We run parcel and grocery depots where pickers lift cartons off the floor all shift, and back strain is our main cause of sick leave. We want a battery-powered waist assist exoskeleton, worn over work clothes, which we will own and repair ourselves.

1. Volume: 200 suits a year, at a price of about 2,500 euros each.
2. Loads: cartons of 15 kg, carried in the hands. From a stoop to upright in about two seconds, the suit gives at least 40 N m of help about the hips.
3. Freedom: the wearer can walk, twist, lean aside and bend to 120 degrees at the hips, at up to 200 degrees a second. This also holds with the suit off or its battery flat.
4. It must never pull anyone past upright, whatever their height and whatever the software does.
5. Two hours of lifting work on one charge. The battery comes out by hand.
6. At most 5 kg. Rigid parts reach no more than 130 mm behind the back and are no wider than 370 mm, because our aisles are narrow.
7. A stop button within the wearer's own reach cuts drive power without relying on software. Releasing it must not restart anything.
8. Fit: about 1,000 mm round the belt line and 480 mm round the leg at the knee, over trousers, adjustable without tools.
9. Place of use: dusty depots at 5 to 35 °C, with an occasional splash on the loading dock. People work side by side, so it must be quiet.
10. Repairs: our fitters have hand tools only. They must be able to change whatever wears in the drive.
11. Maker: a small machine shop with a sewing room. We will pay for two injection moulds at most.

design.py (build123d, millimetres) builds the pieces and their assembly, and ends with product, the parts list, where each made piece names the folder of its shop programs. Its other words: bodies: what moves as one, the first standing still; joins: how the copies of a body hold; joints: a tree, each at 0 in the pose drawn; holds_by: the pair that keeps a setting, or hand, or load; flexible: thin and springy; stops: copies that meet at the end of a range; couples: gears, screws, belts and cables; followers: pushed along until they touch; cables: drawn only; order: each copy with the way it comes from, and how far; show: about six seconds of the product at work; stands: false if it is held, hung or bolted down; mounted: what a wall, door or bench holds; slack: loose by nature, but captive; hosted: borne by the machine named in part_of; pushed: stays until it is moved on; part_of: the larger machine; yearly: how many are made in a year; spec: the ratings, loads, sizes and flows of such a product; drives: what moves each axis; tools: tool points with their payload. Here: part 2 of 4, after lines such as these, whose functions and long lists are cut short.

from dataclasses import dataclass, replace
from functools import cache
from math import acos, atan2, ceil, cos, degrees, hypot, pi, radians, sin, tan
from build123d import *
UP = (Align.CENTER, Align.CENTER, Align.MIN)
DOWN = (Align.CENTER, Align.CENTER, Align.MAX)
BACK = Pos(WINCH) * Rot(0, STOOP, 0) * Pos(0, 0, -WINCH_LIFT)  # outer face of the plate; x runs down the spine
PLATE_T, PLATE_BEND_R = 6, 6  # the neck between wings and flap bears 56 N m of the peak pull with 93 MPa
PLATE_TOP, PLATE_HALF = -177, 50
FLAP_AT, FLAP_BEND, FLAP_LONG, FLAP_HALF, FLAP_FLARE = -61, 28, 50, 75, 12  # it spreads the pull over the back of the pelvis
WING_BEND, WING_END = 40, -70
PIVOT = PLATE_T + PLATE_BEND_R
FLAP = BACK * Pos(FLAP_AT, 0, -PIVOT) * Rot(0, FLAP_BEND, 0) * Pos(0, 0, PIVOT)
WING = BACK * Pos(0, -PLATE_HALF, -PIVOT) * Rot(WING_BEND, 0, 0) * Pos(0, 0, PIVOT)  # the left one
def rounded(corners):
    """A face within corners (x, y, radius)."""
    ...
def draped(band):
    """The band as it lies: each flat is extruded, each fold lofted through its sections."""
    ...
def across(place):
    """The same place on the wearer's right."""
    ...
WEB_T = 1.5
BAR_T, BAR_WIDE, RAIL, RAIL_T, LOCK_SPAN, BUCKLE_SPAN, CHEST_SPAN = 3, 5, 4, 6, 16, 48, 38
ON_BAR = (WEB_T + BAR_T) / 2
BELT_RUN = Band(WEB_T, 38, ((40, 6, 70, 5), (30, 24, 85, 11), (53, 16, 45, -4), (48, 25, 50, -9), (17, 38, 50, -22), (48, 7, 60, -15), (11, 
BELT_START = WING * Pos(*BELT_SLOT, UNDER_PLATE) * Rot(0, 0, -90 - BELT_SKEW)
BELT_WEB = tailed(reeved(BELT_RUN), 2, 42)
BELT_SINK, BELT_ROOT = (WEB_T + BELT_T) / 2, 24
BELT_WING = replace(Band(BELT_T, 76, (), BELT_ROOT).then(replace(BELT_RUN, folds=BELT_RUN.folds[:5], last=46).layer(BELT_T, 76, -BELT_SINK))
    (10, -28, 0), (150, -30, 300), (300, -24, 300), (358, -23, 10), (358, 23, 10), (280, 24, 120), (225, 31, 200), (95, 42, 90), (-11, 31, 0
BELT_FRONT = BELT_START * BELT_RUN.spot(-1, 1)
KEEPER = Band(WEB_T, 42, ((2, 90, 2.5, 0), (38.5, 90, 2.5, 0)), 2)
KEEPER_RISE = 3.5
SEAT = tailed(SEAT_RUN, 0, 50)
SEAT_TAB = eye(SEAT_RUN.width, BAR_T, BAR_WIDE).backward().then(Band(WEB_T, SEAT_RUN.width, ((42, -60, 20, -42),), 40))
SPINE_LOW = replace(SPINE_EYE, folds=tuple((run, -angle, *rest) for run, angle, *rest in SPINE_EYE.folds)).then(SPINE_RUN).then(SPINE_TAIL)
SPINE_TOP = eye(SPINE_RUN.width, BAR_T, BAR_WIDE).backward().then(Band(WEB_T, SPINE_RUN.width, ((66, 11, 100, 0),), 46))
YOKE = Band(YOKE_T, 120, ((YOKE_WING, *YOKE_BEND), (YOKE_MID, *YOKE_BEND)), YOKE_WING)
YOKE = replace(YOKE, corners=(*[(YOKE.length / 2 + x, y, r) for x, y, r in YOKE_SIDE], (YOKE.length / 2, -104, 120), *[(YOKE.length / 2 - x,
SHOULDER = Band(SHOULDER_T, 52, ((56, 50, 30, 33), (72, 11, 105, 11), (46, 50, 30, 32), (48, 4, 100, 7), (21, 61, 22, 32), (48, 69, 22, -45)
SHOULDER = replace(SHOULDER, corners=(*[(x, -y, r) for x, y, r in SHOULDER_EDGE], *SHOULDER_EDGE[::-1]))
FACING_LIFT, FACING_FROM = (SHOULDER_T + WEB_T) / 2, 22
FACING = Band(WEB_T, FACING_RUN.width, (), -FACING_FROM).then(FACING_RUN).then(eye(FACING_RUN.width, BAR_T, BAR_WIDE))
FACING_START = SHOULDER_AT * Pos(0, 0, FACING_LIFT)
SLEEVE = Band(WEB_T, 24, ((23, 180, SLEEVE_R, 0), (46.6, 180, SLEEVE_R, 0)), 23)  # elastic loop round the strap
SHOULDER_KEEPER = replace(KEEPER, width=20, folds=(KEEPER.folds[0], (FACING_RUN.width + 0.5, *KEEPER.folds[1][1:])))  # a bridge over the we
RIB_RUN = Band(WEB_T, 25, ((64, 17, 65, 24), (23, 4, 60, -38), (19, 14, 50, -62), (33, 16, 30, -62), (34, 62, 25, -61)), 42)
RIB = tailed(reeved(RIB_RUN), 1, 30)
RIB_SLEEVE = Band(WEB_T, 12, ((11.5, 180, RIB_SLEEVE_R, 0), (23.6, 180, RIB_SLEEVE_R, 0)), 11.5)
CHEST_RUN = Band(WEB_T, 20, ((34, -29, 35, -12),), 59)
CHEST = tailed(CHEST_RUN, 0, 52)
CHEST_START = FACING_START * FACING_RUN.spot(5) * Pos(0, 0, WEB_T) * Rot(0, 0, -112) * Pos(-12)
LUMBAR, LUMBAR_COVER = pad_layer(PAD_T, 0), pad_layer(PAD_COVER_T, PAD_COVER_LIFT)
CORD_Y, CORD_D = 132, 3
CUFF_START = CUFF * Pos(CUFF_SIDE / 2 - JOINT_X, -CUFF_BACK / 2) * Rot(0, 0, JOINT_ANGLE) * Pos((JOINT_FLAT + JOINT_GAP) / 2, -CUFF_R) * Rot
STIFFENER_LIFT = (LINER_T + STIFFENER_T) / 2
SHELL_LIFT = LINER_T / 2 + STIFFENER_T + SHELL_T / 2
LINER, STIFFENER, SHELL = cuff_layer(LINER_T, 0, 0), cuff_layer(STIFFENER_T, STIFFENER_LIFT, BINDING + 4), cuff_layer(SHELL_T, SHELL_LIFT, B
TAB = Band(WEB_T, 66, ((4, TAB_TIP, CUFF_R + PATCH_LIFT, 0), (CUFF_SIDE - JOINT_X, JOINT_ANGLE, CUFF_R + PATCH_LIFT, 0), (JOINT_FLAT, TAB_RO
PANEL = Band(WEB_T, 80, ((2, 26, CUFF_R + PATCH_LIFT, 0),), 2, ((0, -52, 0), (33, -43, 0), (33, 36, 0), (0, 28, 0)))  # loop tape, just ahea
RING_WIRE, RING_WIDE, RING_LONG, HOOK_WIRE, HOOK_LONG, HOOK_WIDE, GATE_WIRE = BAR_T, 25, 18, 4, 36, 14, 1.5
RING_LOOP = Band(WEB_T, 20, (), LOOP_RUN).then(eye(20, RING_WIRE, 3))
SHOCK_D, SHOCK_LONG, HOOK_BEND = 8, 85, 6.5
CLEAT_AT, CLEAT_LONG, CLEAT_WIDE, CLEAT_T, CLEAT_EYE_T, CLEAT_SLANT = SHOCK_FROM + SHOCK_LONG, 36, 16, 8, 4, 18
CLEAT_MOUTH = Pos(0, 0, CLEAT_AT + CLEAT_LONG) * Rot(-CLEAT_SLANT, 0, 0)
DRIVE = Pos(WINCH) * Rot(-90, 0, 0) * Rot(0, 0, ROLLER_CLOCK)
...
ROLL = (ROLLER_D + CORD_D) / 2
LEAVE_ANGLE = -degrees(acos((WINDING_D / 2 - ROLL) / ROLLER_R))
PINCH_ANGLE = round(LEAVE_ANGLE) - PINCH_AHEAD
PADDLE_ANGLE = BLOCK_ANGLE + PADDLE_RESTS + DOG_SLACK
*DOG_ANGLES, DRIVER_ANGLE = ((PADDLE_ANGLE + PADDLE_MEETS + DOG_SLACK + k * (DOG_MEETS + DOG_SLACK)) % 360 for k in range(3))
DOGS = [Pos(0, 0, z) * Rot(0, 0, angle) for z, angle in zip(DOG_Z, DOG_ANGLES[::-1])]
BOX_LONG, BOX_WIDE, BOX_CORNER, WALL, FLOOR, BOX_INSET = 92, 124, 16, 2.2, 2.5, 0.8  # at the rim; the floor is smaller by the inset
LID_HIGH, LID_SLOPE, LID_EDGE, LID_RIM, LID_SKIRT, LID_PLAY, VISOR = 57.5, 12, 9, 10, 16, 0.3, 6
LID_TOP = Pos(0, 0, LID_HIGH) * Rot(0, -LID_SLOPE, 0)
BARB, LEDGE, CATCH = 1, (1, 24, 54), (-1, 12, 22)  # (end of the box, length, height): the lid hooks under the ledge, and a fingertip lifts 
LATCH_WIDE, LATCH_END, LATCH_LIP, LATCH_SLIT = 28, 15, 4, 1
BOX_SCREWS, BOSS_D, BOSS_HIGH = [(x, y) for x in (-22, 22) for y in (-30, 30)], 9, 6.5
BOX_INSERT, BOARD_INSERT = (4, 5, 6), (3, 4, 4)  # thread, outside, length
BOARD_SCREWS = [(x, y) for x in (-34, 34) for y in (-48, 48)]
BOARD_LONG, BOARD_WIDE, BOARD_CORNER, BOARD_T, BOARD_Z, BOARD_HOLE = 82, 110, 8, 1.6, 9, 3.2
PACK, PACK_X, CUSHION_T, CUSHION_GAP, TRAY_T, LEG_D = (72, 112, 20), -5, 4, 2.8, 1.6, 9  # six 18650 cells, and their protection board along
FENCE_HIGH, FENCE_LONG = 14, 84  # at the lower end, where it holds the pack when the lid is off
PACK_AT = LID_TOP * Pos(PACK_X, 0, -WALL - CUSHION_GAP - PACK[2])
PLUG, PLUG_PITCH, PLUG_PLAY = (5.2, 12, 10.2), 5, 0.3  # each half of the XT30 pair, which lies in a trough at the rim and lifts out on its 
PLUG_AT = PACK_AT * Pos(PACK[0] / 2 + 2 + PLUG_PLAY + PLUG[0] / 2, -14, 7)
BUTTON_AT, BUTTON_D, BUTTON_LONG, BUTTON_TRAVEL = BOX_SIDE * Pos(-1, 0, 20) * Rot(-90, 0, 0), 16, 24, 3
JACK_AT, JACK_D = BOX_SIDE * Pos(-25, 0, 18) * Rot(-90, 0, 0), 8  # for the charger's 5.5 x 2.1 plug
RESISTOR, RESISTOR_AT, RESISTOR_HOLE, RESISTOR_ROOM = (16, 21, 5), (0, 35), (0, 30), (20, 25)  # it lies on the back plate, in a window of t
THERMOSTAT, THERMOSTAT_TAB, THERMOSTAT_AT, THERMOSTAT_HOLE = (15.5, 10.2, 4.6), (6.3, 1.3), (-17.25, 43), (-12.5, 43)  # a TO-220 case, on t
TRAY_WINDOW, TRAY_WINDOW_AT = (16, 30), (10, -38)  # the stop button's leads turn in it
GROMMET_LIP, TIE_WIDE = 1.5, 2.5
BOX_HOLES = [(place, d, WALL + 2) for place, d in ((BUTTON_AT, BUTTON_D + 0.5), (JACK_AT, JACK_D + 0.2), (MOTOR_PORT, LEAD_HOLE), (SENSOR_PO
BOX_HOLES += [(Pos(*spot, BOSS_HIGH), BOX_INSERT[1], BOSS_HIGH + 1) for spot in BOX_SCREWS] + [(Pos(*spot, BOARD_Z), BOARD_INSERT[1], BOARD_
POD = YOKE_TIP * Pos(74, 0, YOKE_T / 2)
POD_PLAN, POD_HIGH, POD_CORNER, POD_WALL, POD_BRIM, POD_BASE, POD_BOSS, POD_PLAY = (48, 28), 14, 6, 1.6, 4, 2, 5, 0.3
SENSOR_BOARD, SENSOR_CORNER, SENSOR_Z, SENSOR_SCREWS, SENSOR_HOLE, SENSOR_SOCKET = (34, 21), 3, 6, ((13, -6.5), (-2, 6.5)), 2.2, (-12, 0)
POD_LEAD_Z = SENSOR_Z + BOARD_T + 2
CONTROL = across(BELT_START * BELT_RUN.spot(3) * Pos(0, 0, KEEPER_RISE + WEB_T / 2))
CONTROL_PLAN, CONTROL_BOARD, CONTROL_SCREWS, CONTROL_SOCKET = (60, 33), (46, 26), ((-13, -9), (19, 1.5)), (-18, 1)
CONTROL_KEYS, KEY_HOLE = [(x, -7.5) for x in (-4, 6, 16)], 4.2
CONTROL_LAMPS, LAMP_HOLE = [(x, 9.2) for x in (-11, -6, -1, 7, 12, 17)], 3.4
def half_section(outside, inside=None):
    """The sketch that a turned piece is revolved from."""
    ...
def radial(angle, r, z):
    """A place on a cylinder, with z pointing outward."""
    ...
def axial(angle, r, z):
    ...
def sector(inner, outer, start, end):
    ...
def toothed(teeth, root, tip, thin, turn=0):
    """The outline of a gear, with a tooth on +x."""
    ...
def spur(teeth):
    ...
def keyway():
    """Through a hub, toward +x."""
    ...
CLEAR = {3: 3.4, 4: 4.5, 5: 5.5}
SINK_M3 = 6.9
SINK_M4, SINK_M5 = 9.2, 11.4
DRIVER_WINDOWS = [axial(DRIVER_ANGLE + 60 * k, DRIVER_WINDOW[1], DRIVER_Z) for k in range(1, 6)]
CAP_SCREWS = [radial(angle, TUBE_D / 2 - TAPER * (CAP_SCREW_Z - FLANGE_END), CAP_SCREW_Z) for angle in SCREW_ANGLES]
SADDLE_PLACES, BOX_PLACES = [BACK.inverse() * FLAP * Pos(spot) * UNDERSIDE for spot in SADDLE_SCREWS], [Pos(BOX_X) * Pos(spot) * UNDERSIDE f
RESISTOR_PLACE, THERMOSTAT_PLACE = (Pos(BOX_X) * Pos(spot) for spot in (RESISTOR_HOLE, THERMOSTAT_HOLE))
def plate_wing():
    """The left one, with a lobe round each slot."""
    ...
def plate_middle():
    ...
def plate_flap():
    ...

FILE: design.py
def make_back_plate():
    with BuildPart() as plate:
        extrude(BACK.inverse() * WING * plate_wing(), -PLATE_T)
        with BuildSketch(Plane.XZ.offset(PLATE_HALF)):
            with Locations((PLATE_TOP, 0)):
                Rectangle(WING_END - PLATE_TOP, PLATE_T, align=(Align.MIN, Align.MAX))
        revolve(axis=Axis((0, -PLATE_HALF, -PIVOT), (1, 0, 0)), revolution_arc=WING_BEND)
        mirror(about=Plane.XZ)
        extrude(plate_middle(), -PLATE_T)
        with BuildSketch(Plane.YZ.offset(FLAP_AT)):
            Rectangle(2 * PLATE_HALF, PLATE_T, align=(Align.CENTER, Align.MAX))
        revolve(axis=Axis((FLAP_AT, 0, -PIVOT), (0, 1, 0)), revolution_arc=FLAP_BEND)
        extrude(BACK.inverse() * FLAP * plate_flap(), -PLATE_T)
        with Locations(*SADDLE_PLACES):
            CounterSinkHole(CLEAR[5] / 2, SINK_M5 / 2, PLATE_T + 1, 90)
        with Locations(*BOX_PLACES):
            CounterSinkHole(CLEAR[4] / 2, SINK_M4 / 2, PLATE_T + 1, 90)
        with Locations(RESISTOR_PLACE, THERMOSTAT_PLACE):
            Hole(3 / 2, PLATE_T + 1)
    return plate.part


def saddle_outline():
    """About the drive's axis, with the foot toward +x."""
    blend = -atan2(SADDLE_TOE, RISE) - acos(SADDLE_R / hypot(SADDLE_TOE, RISE))
    with BuildSketch(mode=Mode.PRIVATE) as outline:
        add(sector(TUBE_D / 2 - 1, SADDLE_R, *SADDLE_ARC))
        Polygon((SADDLE_R * cos(blend), SADDLE_R * sin(blend)), (RISE, -SADDLE_TOE), (RISE, -SADDLE_HEEL), (10, -SADDLE_HEEL), align=None)
        Circle(TUBE_D / 2, mode=Mode.SUBTRACT)
        fillet(outline.vertices().sort_by_distance((SADDLE_R / 2, -SADDLE_HEEL, 0))[0], 8)
    return outline.face()


def make_saddle():
    with BuildPart() as saddle:
        extrude(saddle_outline(), SADDLE_WIDE / 2, both=True)
        with Locations(*[radial(angle - FOOT_ANGLE, SADDLE_R, 0) for angle in SADDLE_ANGLES]):
            Hole(CLEAR[4] / 2, 6)
        with Locations(*[Pos(RISE, -x) * Rot(0, 90, 0) for x in SADDLE_HOLES]):
            Hole(5 / 2, SADDLE_THREAD)
    return saddle.part


# ---- Drive
def make_drive_tube():
    with BuildPart() as tube:
        revolve(half_section(TUBE_OUTSIDE, TUBE_INSIDE), Axis.Z)
        for side in (-1, 1):
            with Locations(*[radial(angle, TUBE_D / 2, side * TUBE_SCREW_Z) for angle in SCREW_ANGLES]):
                Hole(CLEAR[3] / 2, 4)
            with Locations(*[radial(angle, TUBE_D / 2, side * SADDLE_Z) for angle in SADDLE_ANGLES]):
                Hole(CLEAR[4] / 2, 4)
        with Locations(*[radial(angle, TUBE_D / 2, BLOCK_Z + PADDLE_T / 2) for angle in BLOCK_SCREWS]):
            Hole(CLEAR[4] / 2, 4)
        with Locations(radial(LEAD_ANGLE, TUBE_D / 2, LEAD_Z)):
            Hole(LEAD_HOLE / 2, 5)
    return tube.part


def make_motor_housing():
    with BuildPart() as housing:
        revolve(half_section(HOUSING_OUTSIDE, HOUSING_INSIDE), Axis.Z)
        with Locations(*[radial(angle, SPIGOT_D / 2, RING_TO - RING_SCREW_IN) for angle in SCREW_ANGLES]):
            Hole(3 / 2, 8)
        with Locations(*[radial(angle, TUBE_BORE / 2, SADDLE_Z) for angle in SADDLE_ANGLES]):
            Hole(4 / 2, 9)
        with Locations(*[axial(angle, SHIELD_SCREW_R, HOUSING_END) for angle in AXIAL_ANGLES]):
            Hole(3 / 2, 9)
    return housing.part


def make_motor_shield():
    with BuildPart() as shield:
        revolve(half_section(SHIELD_OUTSIDE, SHIELD_INSIDE), Axis.Z)
        with Locations(*[axial(angle, SHIELD_SCREW_R, SHIELD_END) for angle in AXIAL_ANGLES]):
            Hole(CLEAR[3] / 2)
        with Locations(*[Rot(0, 0, HEAD_ANGLE) * Pos(*spot, SHIELD_END) for spot in HEAD_SCREWS]):
            Hole(3 / 2)
        with Locations(axial(LEAD_ANGLE, LEAD_HOLE_R, SHIELD_END)):
            Hole(LEAD_HOLE / 2)
    return shield.part


def make_rotor_shaft():
    with BuildPart() as shaft:
        revolve(half_section(ROTOR_OUTSIDE, ROTOR_INSIDE), Axis.Z)
    return shaft.part


def sun(inside):
    with BuildPart() as gear:
        revolve(half_section(SUN_OUTSIDE, inside), Axis.Z)
        extrude(Face(Wire.make_circle(SUN_TIP)).cut(spur(SUN_TEETH)), SUN_FACE, dir=(0, 0, 1), mode=Mode.SUBTRACT)
    return gear.part


def make_first_sun():
    return sun(FAST_SUN_INSIDE)


def make_second_sun():
    return sun(SLOW_SUN_INSIDE)


def planet(outside, inside):
    with BuildPart() as gear:
        revolve(half_section(outside, inside), Axis.Z)
        extrude(spur(PLANET_TEETH), outside[-1][1], dir=(0, 0, 1), mode=Mode.INTERSECT)
    return gear.part


def make_first_planet():
    return planet(FAST_OUTSIDE, FAST_INSIDE)  # acetal, for quiet running


def make_second_planet():
    return planet(SLOW_OUTSIDE, SLOW_INSIDE)


def ring_gaps():
    return toothed(RING_TEETH, RING_TIP / 2 - 0.1, MODULE * (RING_TEETH / 2 + 1.25), -BACKLASH, 180 / RING_TEETH)


def make_ring_gear():
    with BuildPart() as ring:
        revolve(half_section(RING_OUTSIDE, RING_INSIDE), Axis.Z)
        extrude(Pos(0, 0, TEETH_FROM) * ring_gaps(), GEAR_FACE - TEETH_FROM, dir=(0, 0, 1), mode=Mode.SUBTRACT)
        with Locations(*[radial(angle, CORE_D / 2, z) for angle in SCREW_ANGLES for z in (RING_FROM + RING_SCREW_IN, RING_TO - RING_SCREW_IN)]):
            CounterSinkHole(CLEAR[3] / 2, SINK_M3 / 2 + 0.1, 4, 90)
    return ring.part


def carrier(outside, inside):
    with BuildPart() as disc:
        revolve(half_section(outside, inside), Axis.Z)
        with Locations((0, 0, outside[-1][1])):
            with PolarLocations(ORBIT, 3):
                Hole((PIN_D - PIN_PRESS) / 2)
    return disc.part


def make_first_carrier():
    return carrier(CARRIER_OUTSIDE, CARRIER_INSIDE)  # its back is plain, as the second planets' bushes run on it


def make_second_planet_pin():
    with BuildPart() as pin:
        revolve(half_section(PIN_OUTSIDE), Axis.Z)
    return pin.part


def make_output_carrier():
    with BuildPart() as output:
        add(carrier(OUTPUT_OUTSIDE, OUTPUT_INSIDE))
        with Locations((0, 0, TEETH_FROM)):
            with PolarLocations(WINDOW_R, 3, 60):
                Hole(WINDOW_D / 2)
        extrude(Pos(0, 0, HUB_Z) * keyway(), TEETH_FROM - HUB_Z, mode=Mode.SUBTRACT)
        with Locations(radial(180, HUB_D / 2, GRUB_Z)):
            Hole(4 / 2, 7)
    return output.part


def make_gear_cover():
    with BuildPart() as cover:
        revolve(half_section(COVER_OUTSIDE, COVER_INSIDE), Axis.Z)
        with Locations(*[radial(angle, SPIGOT_D / 2, RING_FROM + RING_SCREW_IN) for angle in SCREW_ANGLES]):
            Hole(3 / 2, 6)
        with Locations(*[radial(angle, TUBE_BORE / 2, -SADDLE_Z) for angle in SADDLE_ANGLES]):
            Hole(4 / 2, 9)
    return cover.part


def make_spool_shaft():
    with BuildPart() as shaft:
        revolve(half_section(SHAFT_OUTSIDE), Axis.Z)
        with BuildSketch(*[Plane(radial(0, SHAFT_D / 2, z)) for z in KEY_Z]):
            SlotOverall(KEY_LONG, KEY)
        extrude(amount=-KEY_DEEP, mode=Mode.SUBTRACT)
        with Locations(Pos(0, 0, SHAFT_END), Rot(180, 0, 0) * Pos(0, 0, SHAFT_END)):
            Hole(END_THREAD[0] / 2, END_THREAD[2])
    return shaft.part


def make_bulkhead():
    with BuildPart() as bulkhead:
        revolve(half_section(BULKHEAD_OUTSIDE, BULKHEAD_INSIDE), Axis.Z)
        with Locations(*[radial(angle, TUBE_BORE / 2, z) for angle in SCREW_ANGLES for z in (TUBE_SCREW_Z, CAP_SCREW_Z)]):
            Hole(3 / 2, 6)
        with Locations((0, 0, WEB_Z)):
            with PolarLocations(GUARD_SCREW_R, 3):
                Hole(3 / 2, GUARD_THREAD)
    return bulkhead.part


def cord_helix(turns):
    return Rot(0, 0, ANCHOR_ANGLE) * Edge.make_helix(PITCH, PITCH * turns, WINDING_D / 2, (0, 0, ANCHOR_Z))


@cache
def make_right_spool():
    groove = Rot(0, 0, ANCHOR_ANGLE) * (Plane.XZ * Pos(WINDING_D / 2, ANCHOR_Z) * Face.make_rect(CORD_D, GROOVE_WIDE))
    turns = (CORE[1] - CORE[0]) / PITCH - 1
    with BuildPart() as spool:
        revolve(half_section(SPOOL_OUTSIDE, SPOOL_INSIDE), Axis.Z)
        for k in range(ceil(turns)):
            add(Pos(0, 0, k * PITCH) * Solid.sweep(groove, cord_helix(min(1, turns - k)), is_frenet=True), mode=Mode.SUBTRACT)
        extrude(Pos(0, 0, WEB_Z) * keyway(), HUB_END - WEB_Z, mode=Mode.SUBTRACT)
        with Locations(radial(ANCHOR_ANGLE, ROOT_D / 2, ANCHOR_Z)):
            Cylinder(CORD_HOLE / 2, ANCHOR_DEEP, align=DOWN, mode=Mode.SUBTRACT)
        with Locations(axial(ANCHOR_ANGLE, ANCHOR_R, HUB_END)):
            Hole(POCKET_D / 2, POCKET_DEEP)
            with Locations((0, 0, -POCKET_DEEP)):
                Cone(0, POCKET_D / 2, POCKET_D * DRILL_POINT, align=DOWN, mode=Mode.SUBTRACT)
    return spool.part


def make_left_spool():
    return mirror(make_right_spool(), Plane.XZ)


def cap_notch(play):
    """The opening in the cap's side that the guard's outlet fills."""
    with BuildPart(mode=Mode.PRIVATE) as notch:
        with BuildSketch(Plane.XY.offset(FLANGE_END)):
            with Locations((DIMPLE_D / 2, 0)):
                Rectangle(TUBE_D / 2 - 12, NOTCH_WIDE + 2 * play, align=(Align.MIN, Align.CENTER))
        extrude(amount=GUARD_END + play - FLANGE_END, taper=SHUT_OFF)
        fillet(notch.edges().group_by(Axis.Z)[-1].filter_by(Axis.X), 1.5 + play)
    return notch.part


def cord_room():
    """A channel from the spool's tangent to the roller, and a fan from there to the cap's side."""
    beside = lambda angle, off, along=0: (Pos(ROLLER_R) * Rot(0, 0, angle) * Pos(along, -off)).position
    tangent = lambda r, along: (Rot(0, 0, LEAVE_ANGLE) * Pos(r, along)).position
    half = CORD_D / 2 + OUTLET_PLAY
    outer, inner = ROLL + half, ROLL - half
    corners = [Vector(), tangent(FLANGE_D / 2 + GUARD_GAP - 0.1, 0), beside(LEAVE_ANGLE + 90, outer), beside(OUTLET_FAN[0], outer, 20), beside(OUTLET_FAN[1], inner, 24), beside(OUTLET_FAN[1], inner),
               beside(LEAVE_ANGLE + 90, inner), tangent(WINDING_D / 2 - half, WEDGE_AT), tangent(0, WEDGE_AT)]
    return rounded([(p.X, p.Y, 0) for p in corners])


def guard():
    """A close cage round the spool, with the cord's channel and outlet, and a fork for each roller."""
    bore, fork, skin = FLANGE_D / 2 + GUARD_GAP, ROLLER_LONG + 2 * ROLLER_PLAY, TUBE_D / 2 - CAP_WALL
    rim = lambda z: TUBE_D / 2 - TAPER * (z - FLANGE_END)
    with BuildPart() as cage:
        with BuildSketch(Plane.XZ):
            Polygon((skin, FLANGE_END + 0.3), (TUBE_D / 2, FLANGE_END + 0.3), (rim(GUARD_END), GUARD_END), (bore, GUARD_END), (bore, FORK_FROM), (skin, FORK_FROM), align=None)
        revolve(axis=Axis.Z)
        add(cap_notch(0), mode=Mode.INTERSECT)
        extrude(Pos(0, 0, WEB_Z) * sector(bore - 1, TUBE_D, -OUTLET_ARC, OUTLET_ARC), CAP_END, dir=(0, 0, 1), mode=Mode.INTERSECT)
        with BuildSketch(Plane.XY.offset(WEB_Z)):
            Circle(GUARD_D / 2)
            add(sector(bore, GUARD_D / 2 + GUARD_BASE, PINCH_ANGLE, 0))  # behind the cord's way to the roller
            with Locations(axial(PINCH_ANGLE, PINCH_R, 0)):
                Circle(PINCH_CHEEK / 2)
        extrude(amount=GUARD_END - WEB_Z)
        with BuildSketch(Plane.XY.offset(WEB_Z)):
            add([sector(bore, RECESS_D / 2 - 0.15, angle - 5, angle + 5) for angle in AXIAL_ANGLES])
        extrude(amount=FORK_FROM - WEB_Z)
        extrude(Pos(0, 0, FORK_HEEL) * sector(bore, RECESS_D / 2 - 0.15, -18, 18), FORK_FROM - FORK_HEEL, dir=(0, 0, 1))
        with Locations((0, 0, WEB_Z + GUARD_BASE)):
            Cylinder(bore, GUARD_END, align=UP, mode=Mode.SUBTRACT)
            Hole(SPOOL_BEARING[1] / 2 + 0.5)
            with PolarLocations(GUARD_SCREW_R, 3):
                Hole(CLEAR[3] / 2, GUARD_BASE + 1)
        with BuildSketch(Plane.XY.offset(CORD_Y)):
            add(cord_room())
            with Locations(Pos(ROLLER_R) * Rot(0, 0, ROLLER_WAY) * Pos(ROLLER_D)):
                SlotCenterToCenter(2 * ROLLER_D, ROLLER_D + 1)
        extrude(amount=fork / 2, both=True, mode=Mode.SUBTRACT)
        with BuildSketch(Plane.XY.offset(CORD_Y)):  # a notch in the mouth, which passes the cord's tail as the wound spool goes in
            add(cord_room())
            Rectangle(GUARD_D, 2 * WEDGE_AT, rotation=LEAVE_ANGLE, mode=Mode.INTERSECT)
        extrude(amount=GUARD_END - CORD_Y, mode=Mode.SUBTRACT)
        with BuildSketch(Plane(axial(PINCH_ANGLE, PINCH_R + PINCH_D / 2, CORD_Y))):
            SlotCenterToCenter(PINCH_D, PINCH_D + 2 * ROLLER_PLAY)
        extrude(amount=PINCH_LONG / 2 + ROLLER_PLAY, both=True, mode=Mode.SUBTRACT)
        with Locations((ROLLER_R, 0, GUARD_END), axial(PINCH_ANGLE, PINCH_R, GUARD_END)):
            Hole(ROLLER_PIN[0] / 2 + 0.15, GUARD_END - ROLLER_PIN_Z)
    return cage.part


def make_right_guard():
    return guard()


def make_left_guard():
    return mirror(guard(), Plane.XZ)


def make_guide_roller():
    with BuildPart() as roller:
        revolve(half_section(ROLLER_OUTSIDE, ROLLER_INSIDE), Axis.Z)
    return roller.part


def cap_outside():
    """Up the drafted side and over the end to the middle of the dimple, as (r, z, radius)."""
    rim, dimple = TUBE_D / 2, DIMPLE_D / 2
    return [(rim, FLANGE_END, 0), (rim - TAPER * (CAP_END - FLANGE_END), CAP_END, CAP_EDGE), (dimple + 1, CAP_END, 2), (dimple - 1.5, CAP_END - DIMPLE_DEEP, 2), (0, CAP_END - DIMPLE_DEEP, 0)]


def cap_moulding():
    shifts = ((-CAP_WALL, 0, 0), (-CAP_WALL, -CAP_WALL, -CAP_WALL), (1, -CAP_WALL, 0), (1, -CAP_WALL, 0), (0, -CAP_WALL, 0))
    inside = [(r + dr, z + dz, radius + less) for (r, z, radius), (dr, dz, less) in zip(cap_outside(), shifts)]
    with BuildPart() as cap:
        revolve(Plane.XZ * rounded([*cap_outside(), *inside[::-1]]), Axis.Z)
        add(cap_notch(0.3), mode=Mode.SUBTRACT)
    return cap.part


def make_end_cap():
    with BuildPart() as cap:
        add(cap_moulding())
        with Locations(*CAP_SCREWS):
            CounterSinkHole(CLEAR[3] / 2, SINK_M3 / 2, 4, 90)
    return cap.part


def make_stop_driver():
    with BuildPart() as driver:
        revolve(half_section(DRIVER_OUTSIDE, DRIVER_INSIDE), Axis.Z)
        extrude(Pos(0, 0, DRIVER_ENDS[0]) * keyway(), DRIVER_ENDS[1] - DRIVER_ENDS[0], mode=Mode.SUBTRACT)
        with Locations(axial(DRIVER_ANGLE, DOG_ORBIT, DRIVER_Z)):
            Hole((DOG_PIN[0] - PIN_PRESS) / 2)
        with Locations(*DRIVER_WINDOWS):
            Hole(DRIVER_WINDOW[0] / 2)
    return driver.part


def lug(hub, neck, wide, meets, head):
    """A hub with an arm along x that ends in a head, and a notch in each side for the pin that drives it."""
    with BuildSketch(mode=Mode.PRIVATE) as outline:
        Circle(hub / 2)
        Rectangle(neck, wide, align=(Align.MIN, Align.CENTER))
        add(head)
        with Locations(*[axial(side * meets, DOG_ORBIT, 0) for side in (-1, 1)]):
            Circle(DOG_PIN[0] / 2, mode=Mode.SUBTRACT)
    return outline.face()


def dog_outline():
    return lug(DOG_RIM, DOG_NECK, DOG_LUG, DOG_MEETS, Pos(DOG_NECK) * Face(Wire.make_circle(DOG_LUG / 2)))


def make_stop_dog():
    with BuildPart() as dog:
        extrude(dog_outline(), DOG_T, dir=(0, 0, 1))
        with Locations((0, 0, DOG_T)):
            Hole(DOG_BORE / 2)
        with Locations((DOG_ORBIT, 0, DOG_T)):
            Hole((DOG_PIN[0] - PIN_PRESS) / 2)
    return dog.part


def paddle_outline():
    return lug(PADDLE_HUB, PADDLE_NECK, PADDLE_LUG, PADDLE_MEETS, sector(SHAFT_D, BUFFER_R[1], -PADDLE_ARC, PADDLE_ARC))


def make_stop_paddle():
    with BuildPart() as paddle:
        extrude(paddle_outline(), PADDLE_T, dir=(0, 0, 1))
        Hole(PADDLE_BORE / 2)
    return paddle.part


def block_outline():
    return sector(BUFFER_R[0], TUBE_BORE / 2, -BLOCK_ARC, BLOCK_ARC)


def make_stop_block():
    with BuildPart() as block:
        extrude(block_outline(), PADDLE_T, dir=(0, 0, 1))
        with Locations(*[radial(side * BLOCK_SCREW_ARC, TUBE_BORE / 2, PADDLE_T / 2) for side in (-1, 1)]):
            Hole(4 / 2, PADDLE_T)
    return block.part

def buffer_outline():
    return sector(*BUFFER_R, -BUFFER_ARC / 2, BUFFER_ARC / 2)


def make_stop_buffer():
    with BuildPart() as buffer:
        extrude(buffer_outline(), PADDLE_T, dir=(0, 0, 1))
    return buffer.part


def payout_outline():
    return sector(*PAYOUT_R, -PAYOUT_ARC / 2, PAYOUT_ARC / 2)


def make_payout_buffer():
    with BuildPart() as buffer:
        extrude(payout_outline(), PAYOUT_T, dir=(0, 0, 1))
    return buffer.part


# ---- Box
def plan(grow):
    with BuildSketch(mode=Mode.PRIVATE) as outline:
        RectangleRounded(BOX_LONG + 2 * grow, BOX_WIDE + 2 * grow, BOX_CORNER + grow)
    return outline.face()


def wedge(grow, down, edge=0, floor=0):
    """The box's drafted shape, from a floor up to a slope that lies so far under the lid's top."""
    with BuildPart(mode=Mode.PRIVATE) as block:
        extrude(plan(grow - BOX_INSET), 2 * LID_HIGH, taper=-DRAFT)
        split(bisect_by=Plane(LID_TOP).offset(-down), keep=Keep.BOTTOM)
        if edge:
            fillet(block.faces().sort_by(Axis.Z)[-1].edges(), edge)
        if floor:
            split(bisect_by=Plane.XY.offset(floor))
    return block.part


def end_wall(z):
    return BOX_LONG / 2 - BOX_INSET + TAPER * z


def rim_at(end):
    return LID_HIGH + end * BOX_LONG / 2 * tan(radians(LID_SLOPE)) - LID_RIM / cos(radians(LID_SLOPE))


def on_end(end, long, z, profile):
    """A profile (x, z) on an end wall, which is so long at z and widens upward."""
    lean = LID_HIGH * tan(radians(SHUT_OFF))
    with BuildPart(mode=Mode.PRIVATE) as ridge:
        extrude(Plane.XZ * rounded([(end * x, high, 0) for x, high in profile]), BOX_WIDE, both=True)
        extrude(Plane.YZ * rounded([(side * (long / 2 + up * lean), z + up * LID_HIGH, 0) for side, up in ((-1, -1), (1, -1), (1, 1), (-1, 1))]), BOX_LONG, both=True, mode=Mode.INTERSECT)
    return ridge.part


def barb(end, long, z, play=0, high=BARB):
    """A ledge on an end wall, with a ramp up to the rim."""
    tip, top = end_wall(z) + high + play, rim_at(end) + 0.5
    ridge = on_end(end, long + 6 * play, z, ((end_wall(z) - 1, z - play), (tip, z - play), (tip, z + 0.5), (end_wall(top) + high - BARB + play + 0.1, top), (end_wall(z) - 1, top)))
    return split(ridge, Plane(LID_TOP).offset(-LID_RIM), Keep.BOTTOM, mode=Mode.PRIVATE)


def box_moulding():
    """Its bosses are cored under size, and drilled for the inserts."""
    boss = lambda d, high: Cone(d / 2 + high * TAPER, d / 2, high, align=UP)
    core = lambda d, deep: Cone(d / 2 - 0.2 - deep * TAPER, d / 2 - 0.2, deep, align=DOWN, mode=Mode.SUBTRACT)
    with BuildPart() as box:
        add(wedge(0, LID_RIM))
        add(wedge(-WALL, 0, floor=FLOOR), mode=Mode.SUBTRACT)
        add([barb(*LEDGE), barb(*CATCH)])
        with Locations(*BOX_SCREWS):
            boss(BOSS_D, BOSS_HIGH)
            with Locations((0, 0, BOSS_HIGH)):
                core(BOX_INSERT[1], BOSS_HIGH)
        with Locations(*BOARD_SCREWS):
            boss(BOSS_D - 1, BOARD_Z)
            with Locations((0, 0, BOARD_Z)):
                core(BOARD_INSERT[1], BOARD_Z - FLOOR)
        outer, inner = box.faces().filter_by(Plane.XY).sort_by(SortBy.AREA)[:-3:-1]
        fillet([*outer.outer_wire().edges(), *inner.edges()], 1)
        with BuildSketch():
            with Locations(RESISTOR_AT):
                RectangleRounded(*RESISTOR_ROOM, 2)
            with Locations(THERMOSTAT_AT):
                RectangleRounded(THERMOSTAT[0] + 2.5, THERMOSTAT[1] + 1.2, 1)
        extrude(amount=FLOOR, mode=Mode.SUBTRACT)
    return box.part


def make_box():
    with BuildPart() as box:
        add(box_moulding())
        for place, d, deep in BOX_HOLES:
            with Locations(place):
                Hole(d / 2, deep)
    return box.part


def make_lid():
    with BuildPart() as lid:
        add(wedge(LID_PLAY + WALL, 0, LID_EDGE))
        with BuildSketch(Plane(LID_TOP)):
            with Locations((BOX_LONG / 2 - 12, 0)):
                RectangleRounded(2 * (VISOR + 12), BOX_WIDE - 14, 12)
        extrude(amount=-4)
        split(bisect_by=Plane(LID_TOP).offset(-LID_SKIRT))
        inner, root = lambda z: -end_wall(z) - LID_PLAY, rim_at(-1) - 1
        with Locations((inner(root), 0, root)):
            Box(4 * WALL, LATCH_WIDE + 2 * LATCH_SLIT, LID_HIGH, align=DOWN, mode=Mode.SUBTRACT)
        with BuildSketch(Plane.XZ):  # the latch, with a lip that flares out
            knee = LATCH_END + LATCH_LIP
            Polygon((inner(root), root), (inner(root) - WALL, root), (inner(knee) - WALL, knee + 1), (inner(knee) - WALL - LATCH_LIP, LATCH_END + 1), (inner(knee) - LATCH_LIP - 1, LATCH_END - 1), (inner(knee), knee), align=None)
        extrude(amount=LATCH_WIDE / 2, both=True)
        add([wedge(LID_PLAY, LID_RIM), wedge(-WALL, WALL, 5), barb(*LEDGE, 0.1), barb(*CATCH, 0.1, 2 * WALL)], mode=Mode.SUBTRACT)
        with BuildSketch(Plane(PLUG_AT).offset(PLUG[2] + PLUG_PLAY)):  # a rib that keeps the battery's plug in its trough
            Rectangle(WALL, 2 * PLUG[1])
        extrude(until=Until.NEXT)
    return lid.part


def make_battery_tray():
    with BuildPart() as tray:
        with BuildSketch(Plane(PACK_AT)):
            RectangleRounded(PACK[0] + 4, PACK[1] + 4, 9)
            with Locations(*[(PACK[0] / 2 - 7, y) for x, y in BOARD_SCREWS if x > 0]):
                SlotOverall(22, LEG_D + 1)
            with Locations(TRAY_WINDOW_AT):
                RectangleRounded(*TRAY_WINDOW, 4, mode=Mode.SUBTRACT)
        extrude(amount=-TRAY_T)
        with Locations(PACK_AT):
            for side, high in ((-1, FENCE_HIGH / 2), (1, FENCE_HIGH)):
                with Locations((side * (PACK[0] + 4 - TRAY_T) / 2, 0)):
                    Box(TRAY_T, FENCE_LONG, high, align=UP)
            with GridLocations(0, PACK[1] + 4 - TRAY_T, 1, 2):
                Box(PACK[0] / 2, TRAY_T, 11, align=UP)
        with Locations(PLUG_AT * Pos(0, 0, -TRAY_T)):
            Box(PLUG[0] + 2 * PLUG_PLAY + 2, 2 * (PLUG[1] + PLUG_PLAY + TRAY_T), TRAY_T + 7, align=UP)
        with Locations(PLUG_AT):
            Box(PLUG[0] + 2 * PLUG_PLAY, 2 * (PLUG[1] + PLUG_PLAY), PLUG[2], align=UP, mode=Mode.SUBTRACT)
            Box(3, 4 * PLUG[1], PLUG[2], align=UP, mode=Mode.SUBTRACT)
        with BuildPart(mode=Mode.PRIVATE) as legs:
            with Locations(*[(x, y, BOARD_Z + BOARD_T) for x, y in BOARD_SCREWS]):
                Cylinder(LEG_D / 2, LID_HIGH, align=UP)
            split(bisect_by=Plane(PACK_AT), keep=Keep.BOTTOM)
        add(legs.part)
        with Locations(*[(x, y, BOARD_Z + BOARD_T + 2) for x, y in BOARD_SCREWS]):
            Cylinder(3.1, LID_HIGH, align=UP, mode=Mode.SUBTRACT)
            Hole(CLEAR[3] / 2, 3)
    return tray.part


def cushion_outline():
    with BuildSketch(mode=Mode.PRIVATE) as outline:
        RectangleRounded(PACK[0] - 24, PACK[1] - 30, 5)
    return outline.face()


def make_battery_cushion():
    with BuildPart() as cushion:
        extrude(cushion_outline(), CUSHION_T)
    return cushion.part


def make_drive_board():
    with BuildPart() as board:
        with BuildSketch():
            RectangleRounded(BOARD_LONG, BOARD_WIDE, BOARD_CORNER)
            with Locations(*BOARD_SCREWS):
                Circle(BOARD_HOLE / 2, mode=Mode.SUBTRACT)
        extrude(amount=BOARD_T)
    return board.part


def pod_board(size, screws):
    with BuildPart() as board:
        with BuildSketch():
            RectangleRounded(*size, SENSOR_CORNER)
            with Locations(*screws):
                Circle(SENSOR_HOLE / 2, mode=Mode.SUBTRACT)
        extrude(amount=BOARD_T)
    return board.part


def pod_plan(size, grow):
    with BuildSketch(mode=Mode.PRIVATE) as outline:
        RectangleRounded(size[0] + 2 * grow, size[1] + 2 * grow, POD_CORNER + grow)
    return outline.face()


def pod_base(size, screws):
    with BuildPart() as base:
        extrude(pod_plan(size, POD_BRIM), POD_BASE)
        with GridLocations(POD_CORNER, size[1] + POD_BRIM, 7, 2):  # for the stitches
            Hole(1.6 / 2)
        with Locations(*screws):
            Cylinder(POD_BOSS / 2, SENSOR_Z, align=UP)
            Hole(1.8 / 2)
        with Locations(((POD_WALL - size[0]) / 2, 0)):  # a tongue that shuts the lead's slot
            Box(POD_WALL, SIGNAL_LEAD - 2 * POD_PLAY, POD_LEAD_Z - SIGNAL_LEAD / 2, align=UP)
    return base.part


def pod_cover(size, screws, *holes):
    with BuildPart() as pod:
        extrude(pod_plan(size, 0), POD_HIGH)
        fillet(pod.faces().sort_by(Axis.Z)[-1].edges(), 3)
        extrude(pod_plan(size, -POD_WALL), POD_HIGH - POD_WALL, mode=Mode.SUBTRACT)
        with Locations(*[(x, y, POD_HIGH) for x, y in screws]):
            Cylinder(POD_BOSS / 2, POD_HIGH - SENSOR_Z - BOARD_T, align=DOWN)
            Hole(2.6 / 2)
        for spots, d in holes:
            with Locations(*spots):
                Hole(d / 2)
        with BuildSketch(Plane.YZ.offset(-size[0] / 2)):
            SlotCenterToCenter(2 * POD_LEAD_Z, SIGNAL_LEAD, rotation=90)
        extrude(amount=POD_WALL + 1, mode=Mode.SUBTRACT)
        split(bisect_by=Plane.XY.offset(POD_BASE + POD_PLAY))
    return pod.part


def make_sensor_board():
    return pod_board(SENSOR_BOARD, SENSOR_SCREWS)


def make_sensor_base():
    return pod_base(POD_PLAN, SENSOR_SCREWS)


def make_sensor_pod():
    return pod_cover(POD_PLAN, SENSOR_SCREWS)


def make_control_board():
    return pod_board(CONTROL_BOARD, CONTROL_SCREWS)


def make_control_base():
    return pod_base(CONTROL_PLAN, CONTROL_SCREWS)


def make_control_cover():
    return pod_cover(CONTROL_PLAN, CONTROL_SCREWS, (CONTROL_KEYS, KEY_HOLE), (CONTROL_LAMPS, LAMP_HOLE))


# ---- Harness
def make_lumbar_pad():
    return draped(LUMBAR)


def make_lumbar_pad_cover():
    return draped(LUMBAR_COVER)


def make_belt_keeper():
    return draped(KEEPER)


def make_lower_spine_strap():
    return draped(SPINE_LOW)


def make_upper_spine_strap():
    return draped(SPINE_TOP)


def make_yoke():
    return draped(YOKE)


def make_shoulder_sleeve():
    return draped(SLEEVE)


def make_shoulder_keeper():
    return draped(SHOULDER_KEEPER)


def make_rib_sleeve():
    return draped(RIB_SLEEVE)


def make_ring_loop():
    return draped(RING_LOOP)


def make_left_belt_wing():
    return draped(BELT_WING)


def make_right_belt_wing():
    return draped(BELT_WING.other_hand())


def make_left_belt_webbing():
    return draped(BELT_WEB)


def make_right_belt_webbing():
    return draped(BELT_WEB.other_hand())


def make_left_seat_strap():
    return draped(SEAT)


def make_right_seat_strap():
    return draped(SEAT.other_hand())


def make_left_seat_tab():
    return draped(SEAT_TAB)


def make_right_seat_tab():
    return draped(SEAT_TAB.other_hand())


def make_left_shoulder_strap():
    return draped(SHOULDER)


def make_right_shoulder_strap():
    return draped(SHOULDER.other_hand())


def make_left_shoulder_webbing():
    return draped(FACING)


def make_right_shoulder_webbing():
    return draped(FACING.other_hand())


def make_left_rib_strap():
    return draped(RIB)


def make_right_rib_strap():
    return draped(RIB.other_hand())


def make_left_chest_strap():
    return draped(CHEST)


def make_right_chest_strap():
    return draped(CHEST.other_hand())


def make_left_cuff_liner():
    return draped(LINER)


def make_right_cuff_liner():
    return draped(LINER.other_hand())


def make_left_cuff_stiffener():
    return draped(STIFFENER)


def make_right_cuff_stiffener():
    return draped(STIFFENER.other_hand())


def make_left_cuff_shell():
    return draped(SHELL)


def make_right_cuff_shell():
    return draped(SHELL.other_hand())


def make_left_cuff_tab():
    return draped(TAB)


def make_right_cuff_tab():
    return draped(TAB.other_hand())


def make_left_cuff_panel():
    return draped(PANEL)


def make_right_cuff_panel():
    return draped(PANEL.other_hand())


# ---- Bought parts, to their catalogue sizes
def ring(bore, outside, long):
    with BuildPart() as part:
        Cylinder(outside / 2, long, align=UP)
        Hole(bore / 2)
    return part.part


def insert(thread, outside, long):
    with BuildPart() as part:
        Cylinder(outside / 2, long, align=DOWN)
        Hole(thread / 2)
    return part.part


def socket(d, top, deep):
    """The hexagon socket of a screw."""
    with BuildSketch(Plane.XY.offset(top), mode=Mode.PRIVATE) as hexagon:
        RegularPolygon({3: 2, 4: 2.5, 5: 3}[d] / 2, 6, major_radius=False)
    return Solid.extrude(hexagon.face(), (0, 0, -deep))


def button_screw(d, long):
    """ISO 7380"""
    head, high = 1.9 * d, 0.55 * d
    with BuildPart() as screw:
        with BuildSketch(Plane.XZ):
            with BuildLine():
                Polyline((0.38 * d, high), (0, high), (0, -long), (0.38 * d, -long), (d / 2, 0.12 * d - long), (d / 2, 0), (head / 2, 0), (head / 2, 0.15 * high))
                RadiusArc((0.38 * d, high), (head / 2, 0.15 * high), d)
            make_face()
        revolve(axis=Axis.Z)
        add(socket(d, high, 0.6 * high), mode=Mode.SUBTRACT)
    return screw.part


def countersunk_screw(d, long):
    """ISO 10642"""
    with BuildPart() as screw:
        revolve(half_section(((d, -long, 0.1 * d), (d, -0.62 * d), (2.24 * d, 0))), Axis.Z)
        add(socket(d, 0, 0.44 * d), mode=Mode.SUBTRACT)
    return screw.part


def set_screw():
    """ISO 4026 M4 x 5"""
    with BuildPart() as screw:
        revolve(half_section(((4, -5, 0.48), (4, 0))), Axis.Z)
        add(socket(3, 0, 1.95), mode=Mode.SUBTRACT)
    return screw.part


def tapping_screw():
    with BuildPart() as screw:
        revolve(half_section(((0.4, -13), (2.2, -11.24), (2.2, 0), (4.2, 0), (4.2, 1.06), (2.8, 1.83))), Axis.Z)
    return screw.part


def dowel(d, long):
    with BuildPart() as pin:
        revolve(half_section(((d, 0, d / 10), (d, long, d / 10))), Axis.Z)
    return pin.part


def bearing_rings(size):
    bore, outside, wide = size
    split_d = bore + 0.32 * (outside - bore)
    with BuildPart() as outer:
        revolve(half_section(((outside, 0, 0.3), (outside, wide, 0.3)), ((split_d + 0.6, 0), (split_d + 0.6, wide))), Axis.Z)
    return ring(bore, split_d, wide), outer.part


def make_key():
    with BuildPart() as key:
        with BuildSketch():
            SlotOverall(KEY_LONG, KEY)
        extrude(amount=KEY)
    return key.part


def make_circlip():
    with BuildPart() as clip:
        with BuildSketch():
            add(sector(CLIP_D / 2, 7.8, 12, 348))
            add([sector(CLIP_D / 2, 8.6, start, start + 24) for start in (12, 324)])
        extrude(amount=CLIP_T, dir=(0, 0, 1))
    return clip.part


def make_bore_circlip():
    with BuildPart() as clip:
        with BuildSketch():
            add(sector(11.8, BORE_CLIP_D / 2, 18, 342))
            add([sector(9.9, BORE_CLIP_D / 2, start, start + 18) for start in (18, 324)])
        extrude(amount=BORE_CLIP_T, dir=(0, 0, 1))
    return clip.part


def make_o_ring():
    with BuildPart() as seal:
        Torus((O_RING_BORE + O_RING) / 2, O_RING / 2)
    return seal.part


def make_stator():
    with BuildPart() as stator:
        start, end = STACK[0] - COIL_OUT, STACK[1] + COIL_OUT
        revolve(half_section(((COIL_D, start, 2), (COIL_D, STACK[0]), (STATOR_D - GLUE, STACK[0]), (STATOR_D - GLUE, STACK[1]), (COIL_D, STACK[1]), (COIL_D, end, 2)),
                             ((STATOR_BORE + 3, start, 1.5), (STATOR_BORE + 3, STACK[0]), (STATOR_BORE, STACK[0]), (STATOR_BORE, STACK[1]), (STATOR_BORE + 3, STACK[1]), (STATOR_BORE + 3, end, 1.5))), Axis.Z)
    return stator.part


def make_read_head():
    with BuildPart() as head:
        with BuildSketch():
            with Locations((22.5, 0)):
                RectangleRounded(12, 24, 2)
            with Locations(*HEAD_SCREWS):
                Circle(3.2 / 2, mode=Mode.SUBTRACT)
        extrude(amount=HEAD_T)
    return head.part


def make_right_winding():
    """The turns of cord that lie on the spool, and the stopper knot in its pocket."""
    path = cord_helix(WOUND)
    with BuildPart() as cord:
        with BuildSketch(Plane(path @ 0, z_dir=path % 0)):
            Circle(CORD_D / 2 - 0.02)
        sweep(path=path, is_frenet=True)
        with Locations(radial(ANCHOR_ANGLE, WINDING_D / 2, ANCHOR_Z)):
            Cylinder(CORD_D / 2 - 0.1, WINDING_D / 2 - ANCHOR_R, align=DOWN)
        with Locations(axial(ANCHOR_ANGLE, ANCHOR_R, HUB_END - POCKET_DEEP + KNOT_D / 3)):
            Sphere(KNOT_D / 2)
    return cord.part


def make_left_winding():
    return mirror(make_right_winding(), Plane.XZ)


def make_tail_knot():
    with BuildPart() as knot:
        revolve(half_section(((KNOT_D, 0, 1.5), (KNOT_D, KNOT_D, 1.5)), ((CORD_D, 0), (CORD_D, KNOT_D))), Axis.Z)
    return knot.part


def grommet(hole, wall, *leads):
    """It is tight in its hole, and grips each lead (diameter, shift)."""
    lip, waist = hole + (3 if hole > 10 else 2), hole + 0.3
    with BuildPart() as part:
        revolve(half_section(((lip, -wall - GROMMET_LIP, 0.8), (lip, -wall), (waist, -wall), (waist, 0), (lip, 0), (lip, GROMMET_LIP, 0.8))), Axis.Z)
        for d, shift in leads:
            with Locations((shift, 0, GROMMET_LIP)):
                Hole(d / 2)
    return part.part


def cable_tie(*leads):
    """Drawn tight round the leads, behind a wall, as their strain relief."""
    with BuildPart() as tie:
        for grow, mode in ((1, Mode.ADD), (0, Mode.SUBTRACT)):
            with BuildSketch():
                for d, shift in leads:
                    with Locations((shift, 0)):
                        Circle(d / 2 + grow)
                if grow:
                    with Locations((leads[0][1], leads[0][0] / 2 + 2)):
                        Rectangle(3, 3)
            extrude(amount=-TIE_WIDE, mode=mode)
    return tie.part


def bent_wire(path, d):
    with BuildPart() as loop:
        with BuildSketch(Plane(path @ 0, z_dir=path % 0)):
            Circle(d / 2)
        sweep(path=path)
    return loop.part


def make_d_ring():
    outline = Plane.XZ * rounded([(-RING_WIDE / 2, 0, 2), (RING_WIDE / 2, 0, 2), (RING_WIDE / 2, RING_LONG, 12), (-RING_WIDE / 2, RING_LONG, 12)])
    return bent_wire(outline.outer_wire(), RING_WIRE)


def link(long):
    """The centre line of an oval that is as wide as the hook."""
    return rounded([(side * HOOK_WIDE / 2, z, HOOK_BEND) for side, z in ((-1, 0), (1, 0), (1, long), (-1, long))]).outer_wire()


def make_shock_cord():
    return bent_wire(Plane.XZ * link(SHOCK_LONG), SHOCK_D)


def make_cord_cleat():
    """An eye for the shock cord, and a slanted fairlead whose teeth grip the cord when it pulls; the teeth are left out."""
    with BuildPart() as cleat:
        with BuildSketch(Plane.YZ):
            with Locations((0, (CLEAT_LONG - CLEAT_WIDE / 2) / 2)):
                RectangleRounded(CLEAT_WIDE, CLEAT_LONG + CLEAT_WIDE / 2, 5)
            Circle(SHOCK_D / 2 + 0.5, mode=Mode.SUBTRACT)
        extrude(amount=CLEAT_T / 2, both=True)
        with GridLocations(CLEAT_T + CLEAT_EYE_T, 0, 2, 1):
            Box(CLEAT_T, CLEAT_WIDE, CLEAT_WIDE, mode=Mode.SUBTRACT)
        with Locations(Pos(0, 0, -CLEAT_AT) * CLEAT_MOUTH):
            Cylinder(CORD_HOLE / 2, 2 * CLEAT_LONG, mode=Mode.SUBTRACT)
    return cleat.part


def snap_hook():
    """The hook, and the spring wire that shuts its mouth."""
    edges = (Plane.YZ * link(HOOK_LONG)).edges()
    mouth = edges.filter_by(GeomType.LINE).sort_by(Axis.Y)[-1]
    gate = bent_wire(Edge.make_line(mouth @ 0 - mouth % 0 * 1.5, mouth @ 1 + mouth % 1 * 1.5), GATE_WIRE)
    return bent_wire(Wire([edge for edge in edges if edge != mouth]), HOOK_WIRE) - gate, gate


def ladder_lock(web):
    """A frame of two rails with a bar for each strap; the webbing runs at z = 0."""
    long, wide = LOCK_SPAN + 2 * BAR_WIDE, web + 1
    with BuildPart() as lock:
        with Locations((0, 0, ON_BAR)):
            with GridLocations(0, wide + RAIL, 1, 2):
                Box(long + 4, RAIL, RAIL_T)
            fillet(lock.edges().filter_by(Axis.Y), 2.5)
            with GridLocations(LOCK_SPAN + BAR_WIDE, 0, 2, 1):
                Box(BAR_WIDE, wide, BAR_T)
            Box(4, wide, RAIL_T - 1)
    return lock.part


def make_belt_guide():
    """A slotted bridge over the doubled webbing, sewn down at both ends."""
    with BuildPart() as guide:
        with BuildSketch():
            RectangleRounded(24, BELT_RUN.width + 1 + 2 * RAIL, 4)
            with GridLocations(9, 0, 2, 1):
                RectangleRounded(4.5, BELT_RUN.width + 1, 1, mode=Mode.SUBTRACT)
        extrude(amount=2 * WEB_T + 3)
        Box(30, BELT_RUN.width + 1, 2 * WEB_T, align=UP, mode=Mode.SUBTRACT)
    return guide.part


def buckle(web, span):
    """The socket and the plug of a side-release buckle; the webbing runs at z = 0."""
    wide, half, high = web + 1 + 2 * RAIL, span / 2, 9
    halves = []
    for side, reach in ((-1, 2 * half - 11), (1, 11)):
        with BuildPart() as part:
            with BuildSketch(Plane.XY.offset(-WEB_T / 2)):
                with Locations((side * (half + (BAR_WIDE - reach) / 2), 0)):
                    RectangleRounded(reach + BAR_WIDE, wide, 3)
            extrude(amount=high)
            chamfer(part.faces().sort_by(Axis.Z)[-1].edges(), 1.5)
            with Locations((side * (half + (BAR_WIDE - 4.5) / 2), 0, 0)):
                Box(BAR_WIDE + 4.5, web + 1, 3 * high, mode=Mode.SUBTRACT)
            with Locations((side * (half + BAR_WIDE / 2), 0, ON_BAR)):
                Box(BAR_WIDE, web + 2, BAR_T)
            with Locations((half - 11, 0, high / 2 - WEB_T / 2)):
                with GridLocations(0, wide - 9, 1, 2):
                    Box(half + 2, 4, 4, align=(Align.MAX, Align.CENTER, Align.CENTER), mode=Mode.ADD if side > 0 else Mode.SUBTRACT)
                if side < 0:
                    with Locations((-half * 0.7, -wide / 2), (-half * 0.7, wide / 2)):
                        Cylinder(5, 3 * high, mode=Mode.SUBTRACT)
        halves.append(part.part)
    return halves


def make_battery():
    with BuildPart() as pack:
        Box(*PACK, align=UP)
        fillet(pack.edges().filter_by(Axis.X), 9)
    return pack.part


def make_plug_half():
    with BuildPart() as half:
        Box(*PLUG, align=(Align.CENTER, Align.MIN, Align.MIN))
        chamfer(half.edges().filter_by(Axis.Y).group_by(Axis.Z)[-1], 1.2)
    return half.part


def make_charge_socket():
    with BuildPart() as jack:
        revolve(half_section(((6.5, -13), (6.5, -8), (JACK_D, -8), (JACK_D, 0), (10, 0), (10, 2))), Axis.Z)
        extrude(Pos(0, 0, 2) * Face(Wire.make_circle(2.8), [Wire.make_circle(1)]), -9, mode=Mode.SUBTRACT)
    return jack.part


def make_brake_resistor():
    with BuildPart() as resistor:
        with Locations(RESISTOR_AT):
            Box(*RESISTOR, align=UP)
        with Locations(RESISTOR_HOLE):
            Hole(CLEAR[3] / 2)
    return resistor.part


def make_thermostat():
    with BuildPart() as thermostat:
        with Locations(THERMOSTAT_AT):
            Box(*THERMOSTAT, align=UP)
            with Locations((THERMOSTAT[0] / 2, 0, THERMOSTAT_TAB[1])):
                Box(2 * THERMOSTAT_TAB[0], *THERMOSTAT[1:], align=UP, mode=Mode.SUBTRACT)
        with Locations(THERMOSTAT_HOLE):
            Hole(3.6 / 2)
    return thermostat.part


def make_stop_switch():
    with BuildPart() as switch:
        revolve(half_section(((BUTTON_D - 1, -BUTTON_LONG, 1), (BUTTON_D - 1, -8), (BUTTON_D, -8), (BUTTON_D, 0), (20, 0), (20, 4, 1))), Axis.Z)
        with Locations((0, 0, 4)):
            Hole(5.05, 11)
    return switch.part


def make_stop_button():
    with BuildPart() as button:
        revolve(half_section(((10, BUTTON_TRAVEL - 7), (10, 4 + BUTTON_TRAVEL + 0.5), (24, 4 + BUTTON_TRAVEL + 0.5), (24, 15))), Axis.Z)
        fillet(button.edges().sort_by(Axis.Z)[-1], 5)
    return button.part


def both(place):
    return place, across(place)


BELT_AT = BELT_START * Pos(-BELT_ROOT, 0, -BELT_SINK)
FACING_AT = FACING_START * Pos(FACING_FROM)
LINER_AT, STIFFENER_AT, SHELL_AT = (CUFF_START * Pos(0, 0, lift) for lift in (0, STIFFENER_LIFT, SHELL_LIFT))
KEEPERS = [side for k in (2, 3, 5) for side in both(BELT_START * BELT_RUN.spot(k) * Pos(0, 0, KEEPER_RISE) * Rot(0, 0, 90) * KEEPER.spot(1).inverse())]
BELT_BUCKLE = Plane((BELT_FRONT.position.X, 0, BELT_FRONT.position.Z), (0, 1, 0), Plane(BELT_FRONT).z_dir).location
CHEST_FRONT = CHEST_START * CHEST_RUN.spot(-1, 1)
CHEST_BUCKLE = Plane((CHEST_FRONT.position.X, 0, CHEST_FRONT.position.Z), (0, 1, 0), Plane(CHEST_FRONT).z_dir).location
PLANET_TURN = Rot(0, 0, 180 / PLANET_TEETH)
SPOOL_BEARINGS = [*[end * Pos(0, 0, BEARING_Z) for end in ENDS], DRIVE * Pos(0, 0, MIDDLE_Z)]
TUBE_PORT, BEHIND_GROMMET = DRIVE * radial(LEAD_ANGLE, TUBE_D / 2, LEAD_Z), Pos(0, 0, -WALL - GROMMET_LIP)
WINCH_LEADS, SENSOR_LEAD = ((MOTOR_LEAD, MOTOR_SHIFT), (SIGNAL_LEAD, SIGNAL_SHIFT)), (SIGNAL_LEAD, 0)
PINCHES = [end * axial(hand * PINCH_ANGLE, PINCH_R, 0) for end, hand in zip(ENDS, (-1, 1))]
DOG_PINS = [place * Pos(DOG_ORBIT, 0, DOG_T - DOG_PIN_SUNK - DOG_PIN[1]) for place in (axial(DRIVER_ANGLE, 0, DRIVER_Z), *DOGS)]
POD_PORTS = [place * Pos(POD_WALL - size[0] / 2, 0, POD_LEAD_Z) * Rot(0, -90, 0) for place, size in ((POD, POD_PLAN), (CONTROL, CONTROL_PLAN))]

if __name__ == "__main__":
    m3x8, m3x10, m4x14, m5x12 = button_screw(3, 8), button_screw(3, 10), button_screw(4, 14), button_screw(5, 12)
    sunk, sunk_m4, sunk_m5 = countersunk_screw(3, 8), countersunk_screw(4, 12), countersunk_screw(5, 14)
    saddle, bulkhead, cap, roller, first_planet, second_planet = make_saddle(), make_bulkhead(), make_end_cap(), make_guide_roller(), make_first_planet(), make_second_planet()
    rotor_inner, rotor_outer = bearing_rings(ROTOR_BEARING)
    spool_inner, spool_outer = bearing_rings(SPOOL_BEARING)
    belt_socket, belt_plug = buckle(BELT_RUN.width, BUCKLE_SPAN)
    chest_socket, chest_plug = buckle(CHEST_RUN.width, CHEST_SPAN)
    keeper, sleeve, rib_sleeve, ring_loop, lock, guide = make_belt_keeper(), make_shoulder_sleeve(), make_rib_sleeve(), make_ring_loop(), ladder_lock(RIB_RUN.width), make_belt_guide()
    hook, gate = snap_hook()
    dog = make_stop_dog()
    assembly = Compound(children=[
        BACK * make_back_plate(),  # Back plate-1
        *[DRIVE * Pos(0, 0, z) * Rot(0, 0, FOOT_ANGLE) * saddle for z in (-SADDLE_Z, SADDLE_Z)],  # Saddle
        *[BACK * place * Pos(0, 0, -0.1) * sunk_m5 for place in SADDLE_PLACES],  # Foot screw
        *[DRIVE * radial(angle, SADDLE_R, z) * m4x14 for z in (-SADDLE_Z, SADDLE_Z) for angle in SADDLE_ANGLES],  # Saddle screw
        DRIVE * make_drive_tube(),  # Drive tube-1
        DRIVE * make_motor_housing(),  # Motor housing-1
        DRIVE * make_stator(),  # Motor stator-1
        DRIVE * Pos(0, 0, ROTOR_Z[0]) * ring(ROTOR_SEAT, ROTOR_D, ROTOR_Z[1] - ROTOR_Z[0]),  # Motor rotor-1
        DRIVE * make_rotor_shaft(),  # Rotor shaft-1
        *[DRIVE * Pos(0, 0, z) * rotor_inner for z in (FRONT_Z, REAR_Z)],  # Rotor bearing inner ring
        *[DRIVE * Pos(0, 0, z) * rotor_outer for z in (FRONT_Z, REAR_Z)],  # Rotor bearing outer ring
        DRIVE * make_motor_shield(),  # Motor shield-1
        *[DRIVE * axial(angle, SHIELD_SCREW_R, SHIELD_END) * m3x10 for angle in AXIAL_ANGLES],  # Shield screw
        DRIVE * Pos(0, 0, ENCODER_Z) * ring(*ENCODER_RING),  # Encoder ring-1

        DRIVE * axial(HEAD_ANGLE, 0, SHIELD_END) * make_read_head(),  # Encoder head-1
        *[DRIVE * Rot(0, 0, HEAD_ANGLE) * Pos(*spot, SHIELD_END + HEAD_T) * m3x10 for spot in HEAD_SCREWS],  # Encoder screw
        DRIVE * Pos(0, 0, FAST_Z) * make_first_sun(),  # First sun gear-1
        DRIVE * Pos(0, 0, CARRIER_Z - SUN_FACE) * make_second_sun(),  # Second sun gear-1
        DRIVE * make_ring_gear(),  # Ring gear-1
        *[DRIVE * radial(angle, CORE_D / 2 - 0.19, z) * sunk for z in (RING_TO - RING_SCREW_IN, RING_FROM + RING_SCREW_IN) for angle in SCREW_ANGLES],  # Ring screw
        *[DRIVE * axial(angle, ORBIT, FAST_Z) * PLANET_TURN * first_planet for angle in AXIAL_ANGLES],  # First planet gear
        DRIVE * Pos(0, 0, CARRIER_Z) * make_first_carrier(),  # First carrier-1
        *[DRIVE * axial(angle, ORBIT, CARRIER_Z) * dowel(PIN_D, 10) for angle in AXIAL_ANGLES],  # First planet pin
        *[DRIVE * axial(angle, ORBIT, SLOW_Z) * PLANET_TURN * second_planet for angle in AXIAL_ANGLES],  # Second planet gear
        *[DRIVE * axial(angle, ORBIT, SLOW_Z - (BUSH_LONG - SLOW_FACE) / 2) * ring(PIN_D, BUSH_D + 0.03, BUSH_LONG) for angle in AXIAL_ANGLES],  # Planet bush
        DRIVE * make_output_carrier(),  # Output carrier-1
        *[DRIVE * axial(angle, ORBIT, OUTPUT_Z) * make_second_planet_pin() for angle in AXIAL_ANGLES],  # Second planet pin
        DRIVE * radial(180, SHAFT_D / 2 + 5, GRUB_Z) * set_screw(),  # Carrier set screw-1
        DRIVE * make_gear_cover(),  # Gear cover-1
        DRIVE * Pos(0, 0, MIDDLE_Z - BORE_CLIP_T) * make_bore_circlip(),  # Bore circlip-1
        DRIVE * make_spool_shaft(),  # Spool shaft-1
        *[DRIVE * radial(0, SHAFT_D / 2 - KEY_DEEP, z) * make_key() for z in KEY_Z],  # Key
        *[DRIVE * Pos(0, 0, z) * make_circlip() for z in CLIPS],  # Circlip
        DRIVE * make_stop_driver(),  # Stop driver-1
        *[DRIVE * place * dog for place in DOGS],  # Stop dog
        *[DRIVE * place * ring(HUB_D + 0.1, DOG_BORE + 0.06, DOG_T) for place in DOGS],  # Dog bush
        *[DRIVE * place * dowel(*DOG_PIN) for place in DOG_PINS],  # Dog pin
        DRIVE * axial(PADDLE_ANGLE, 0, PADDLE_Z) * make_stop_paddle(),  # Stop paddle-1
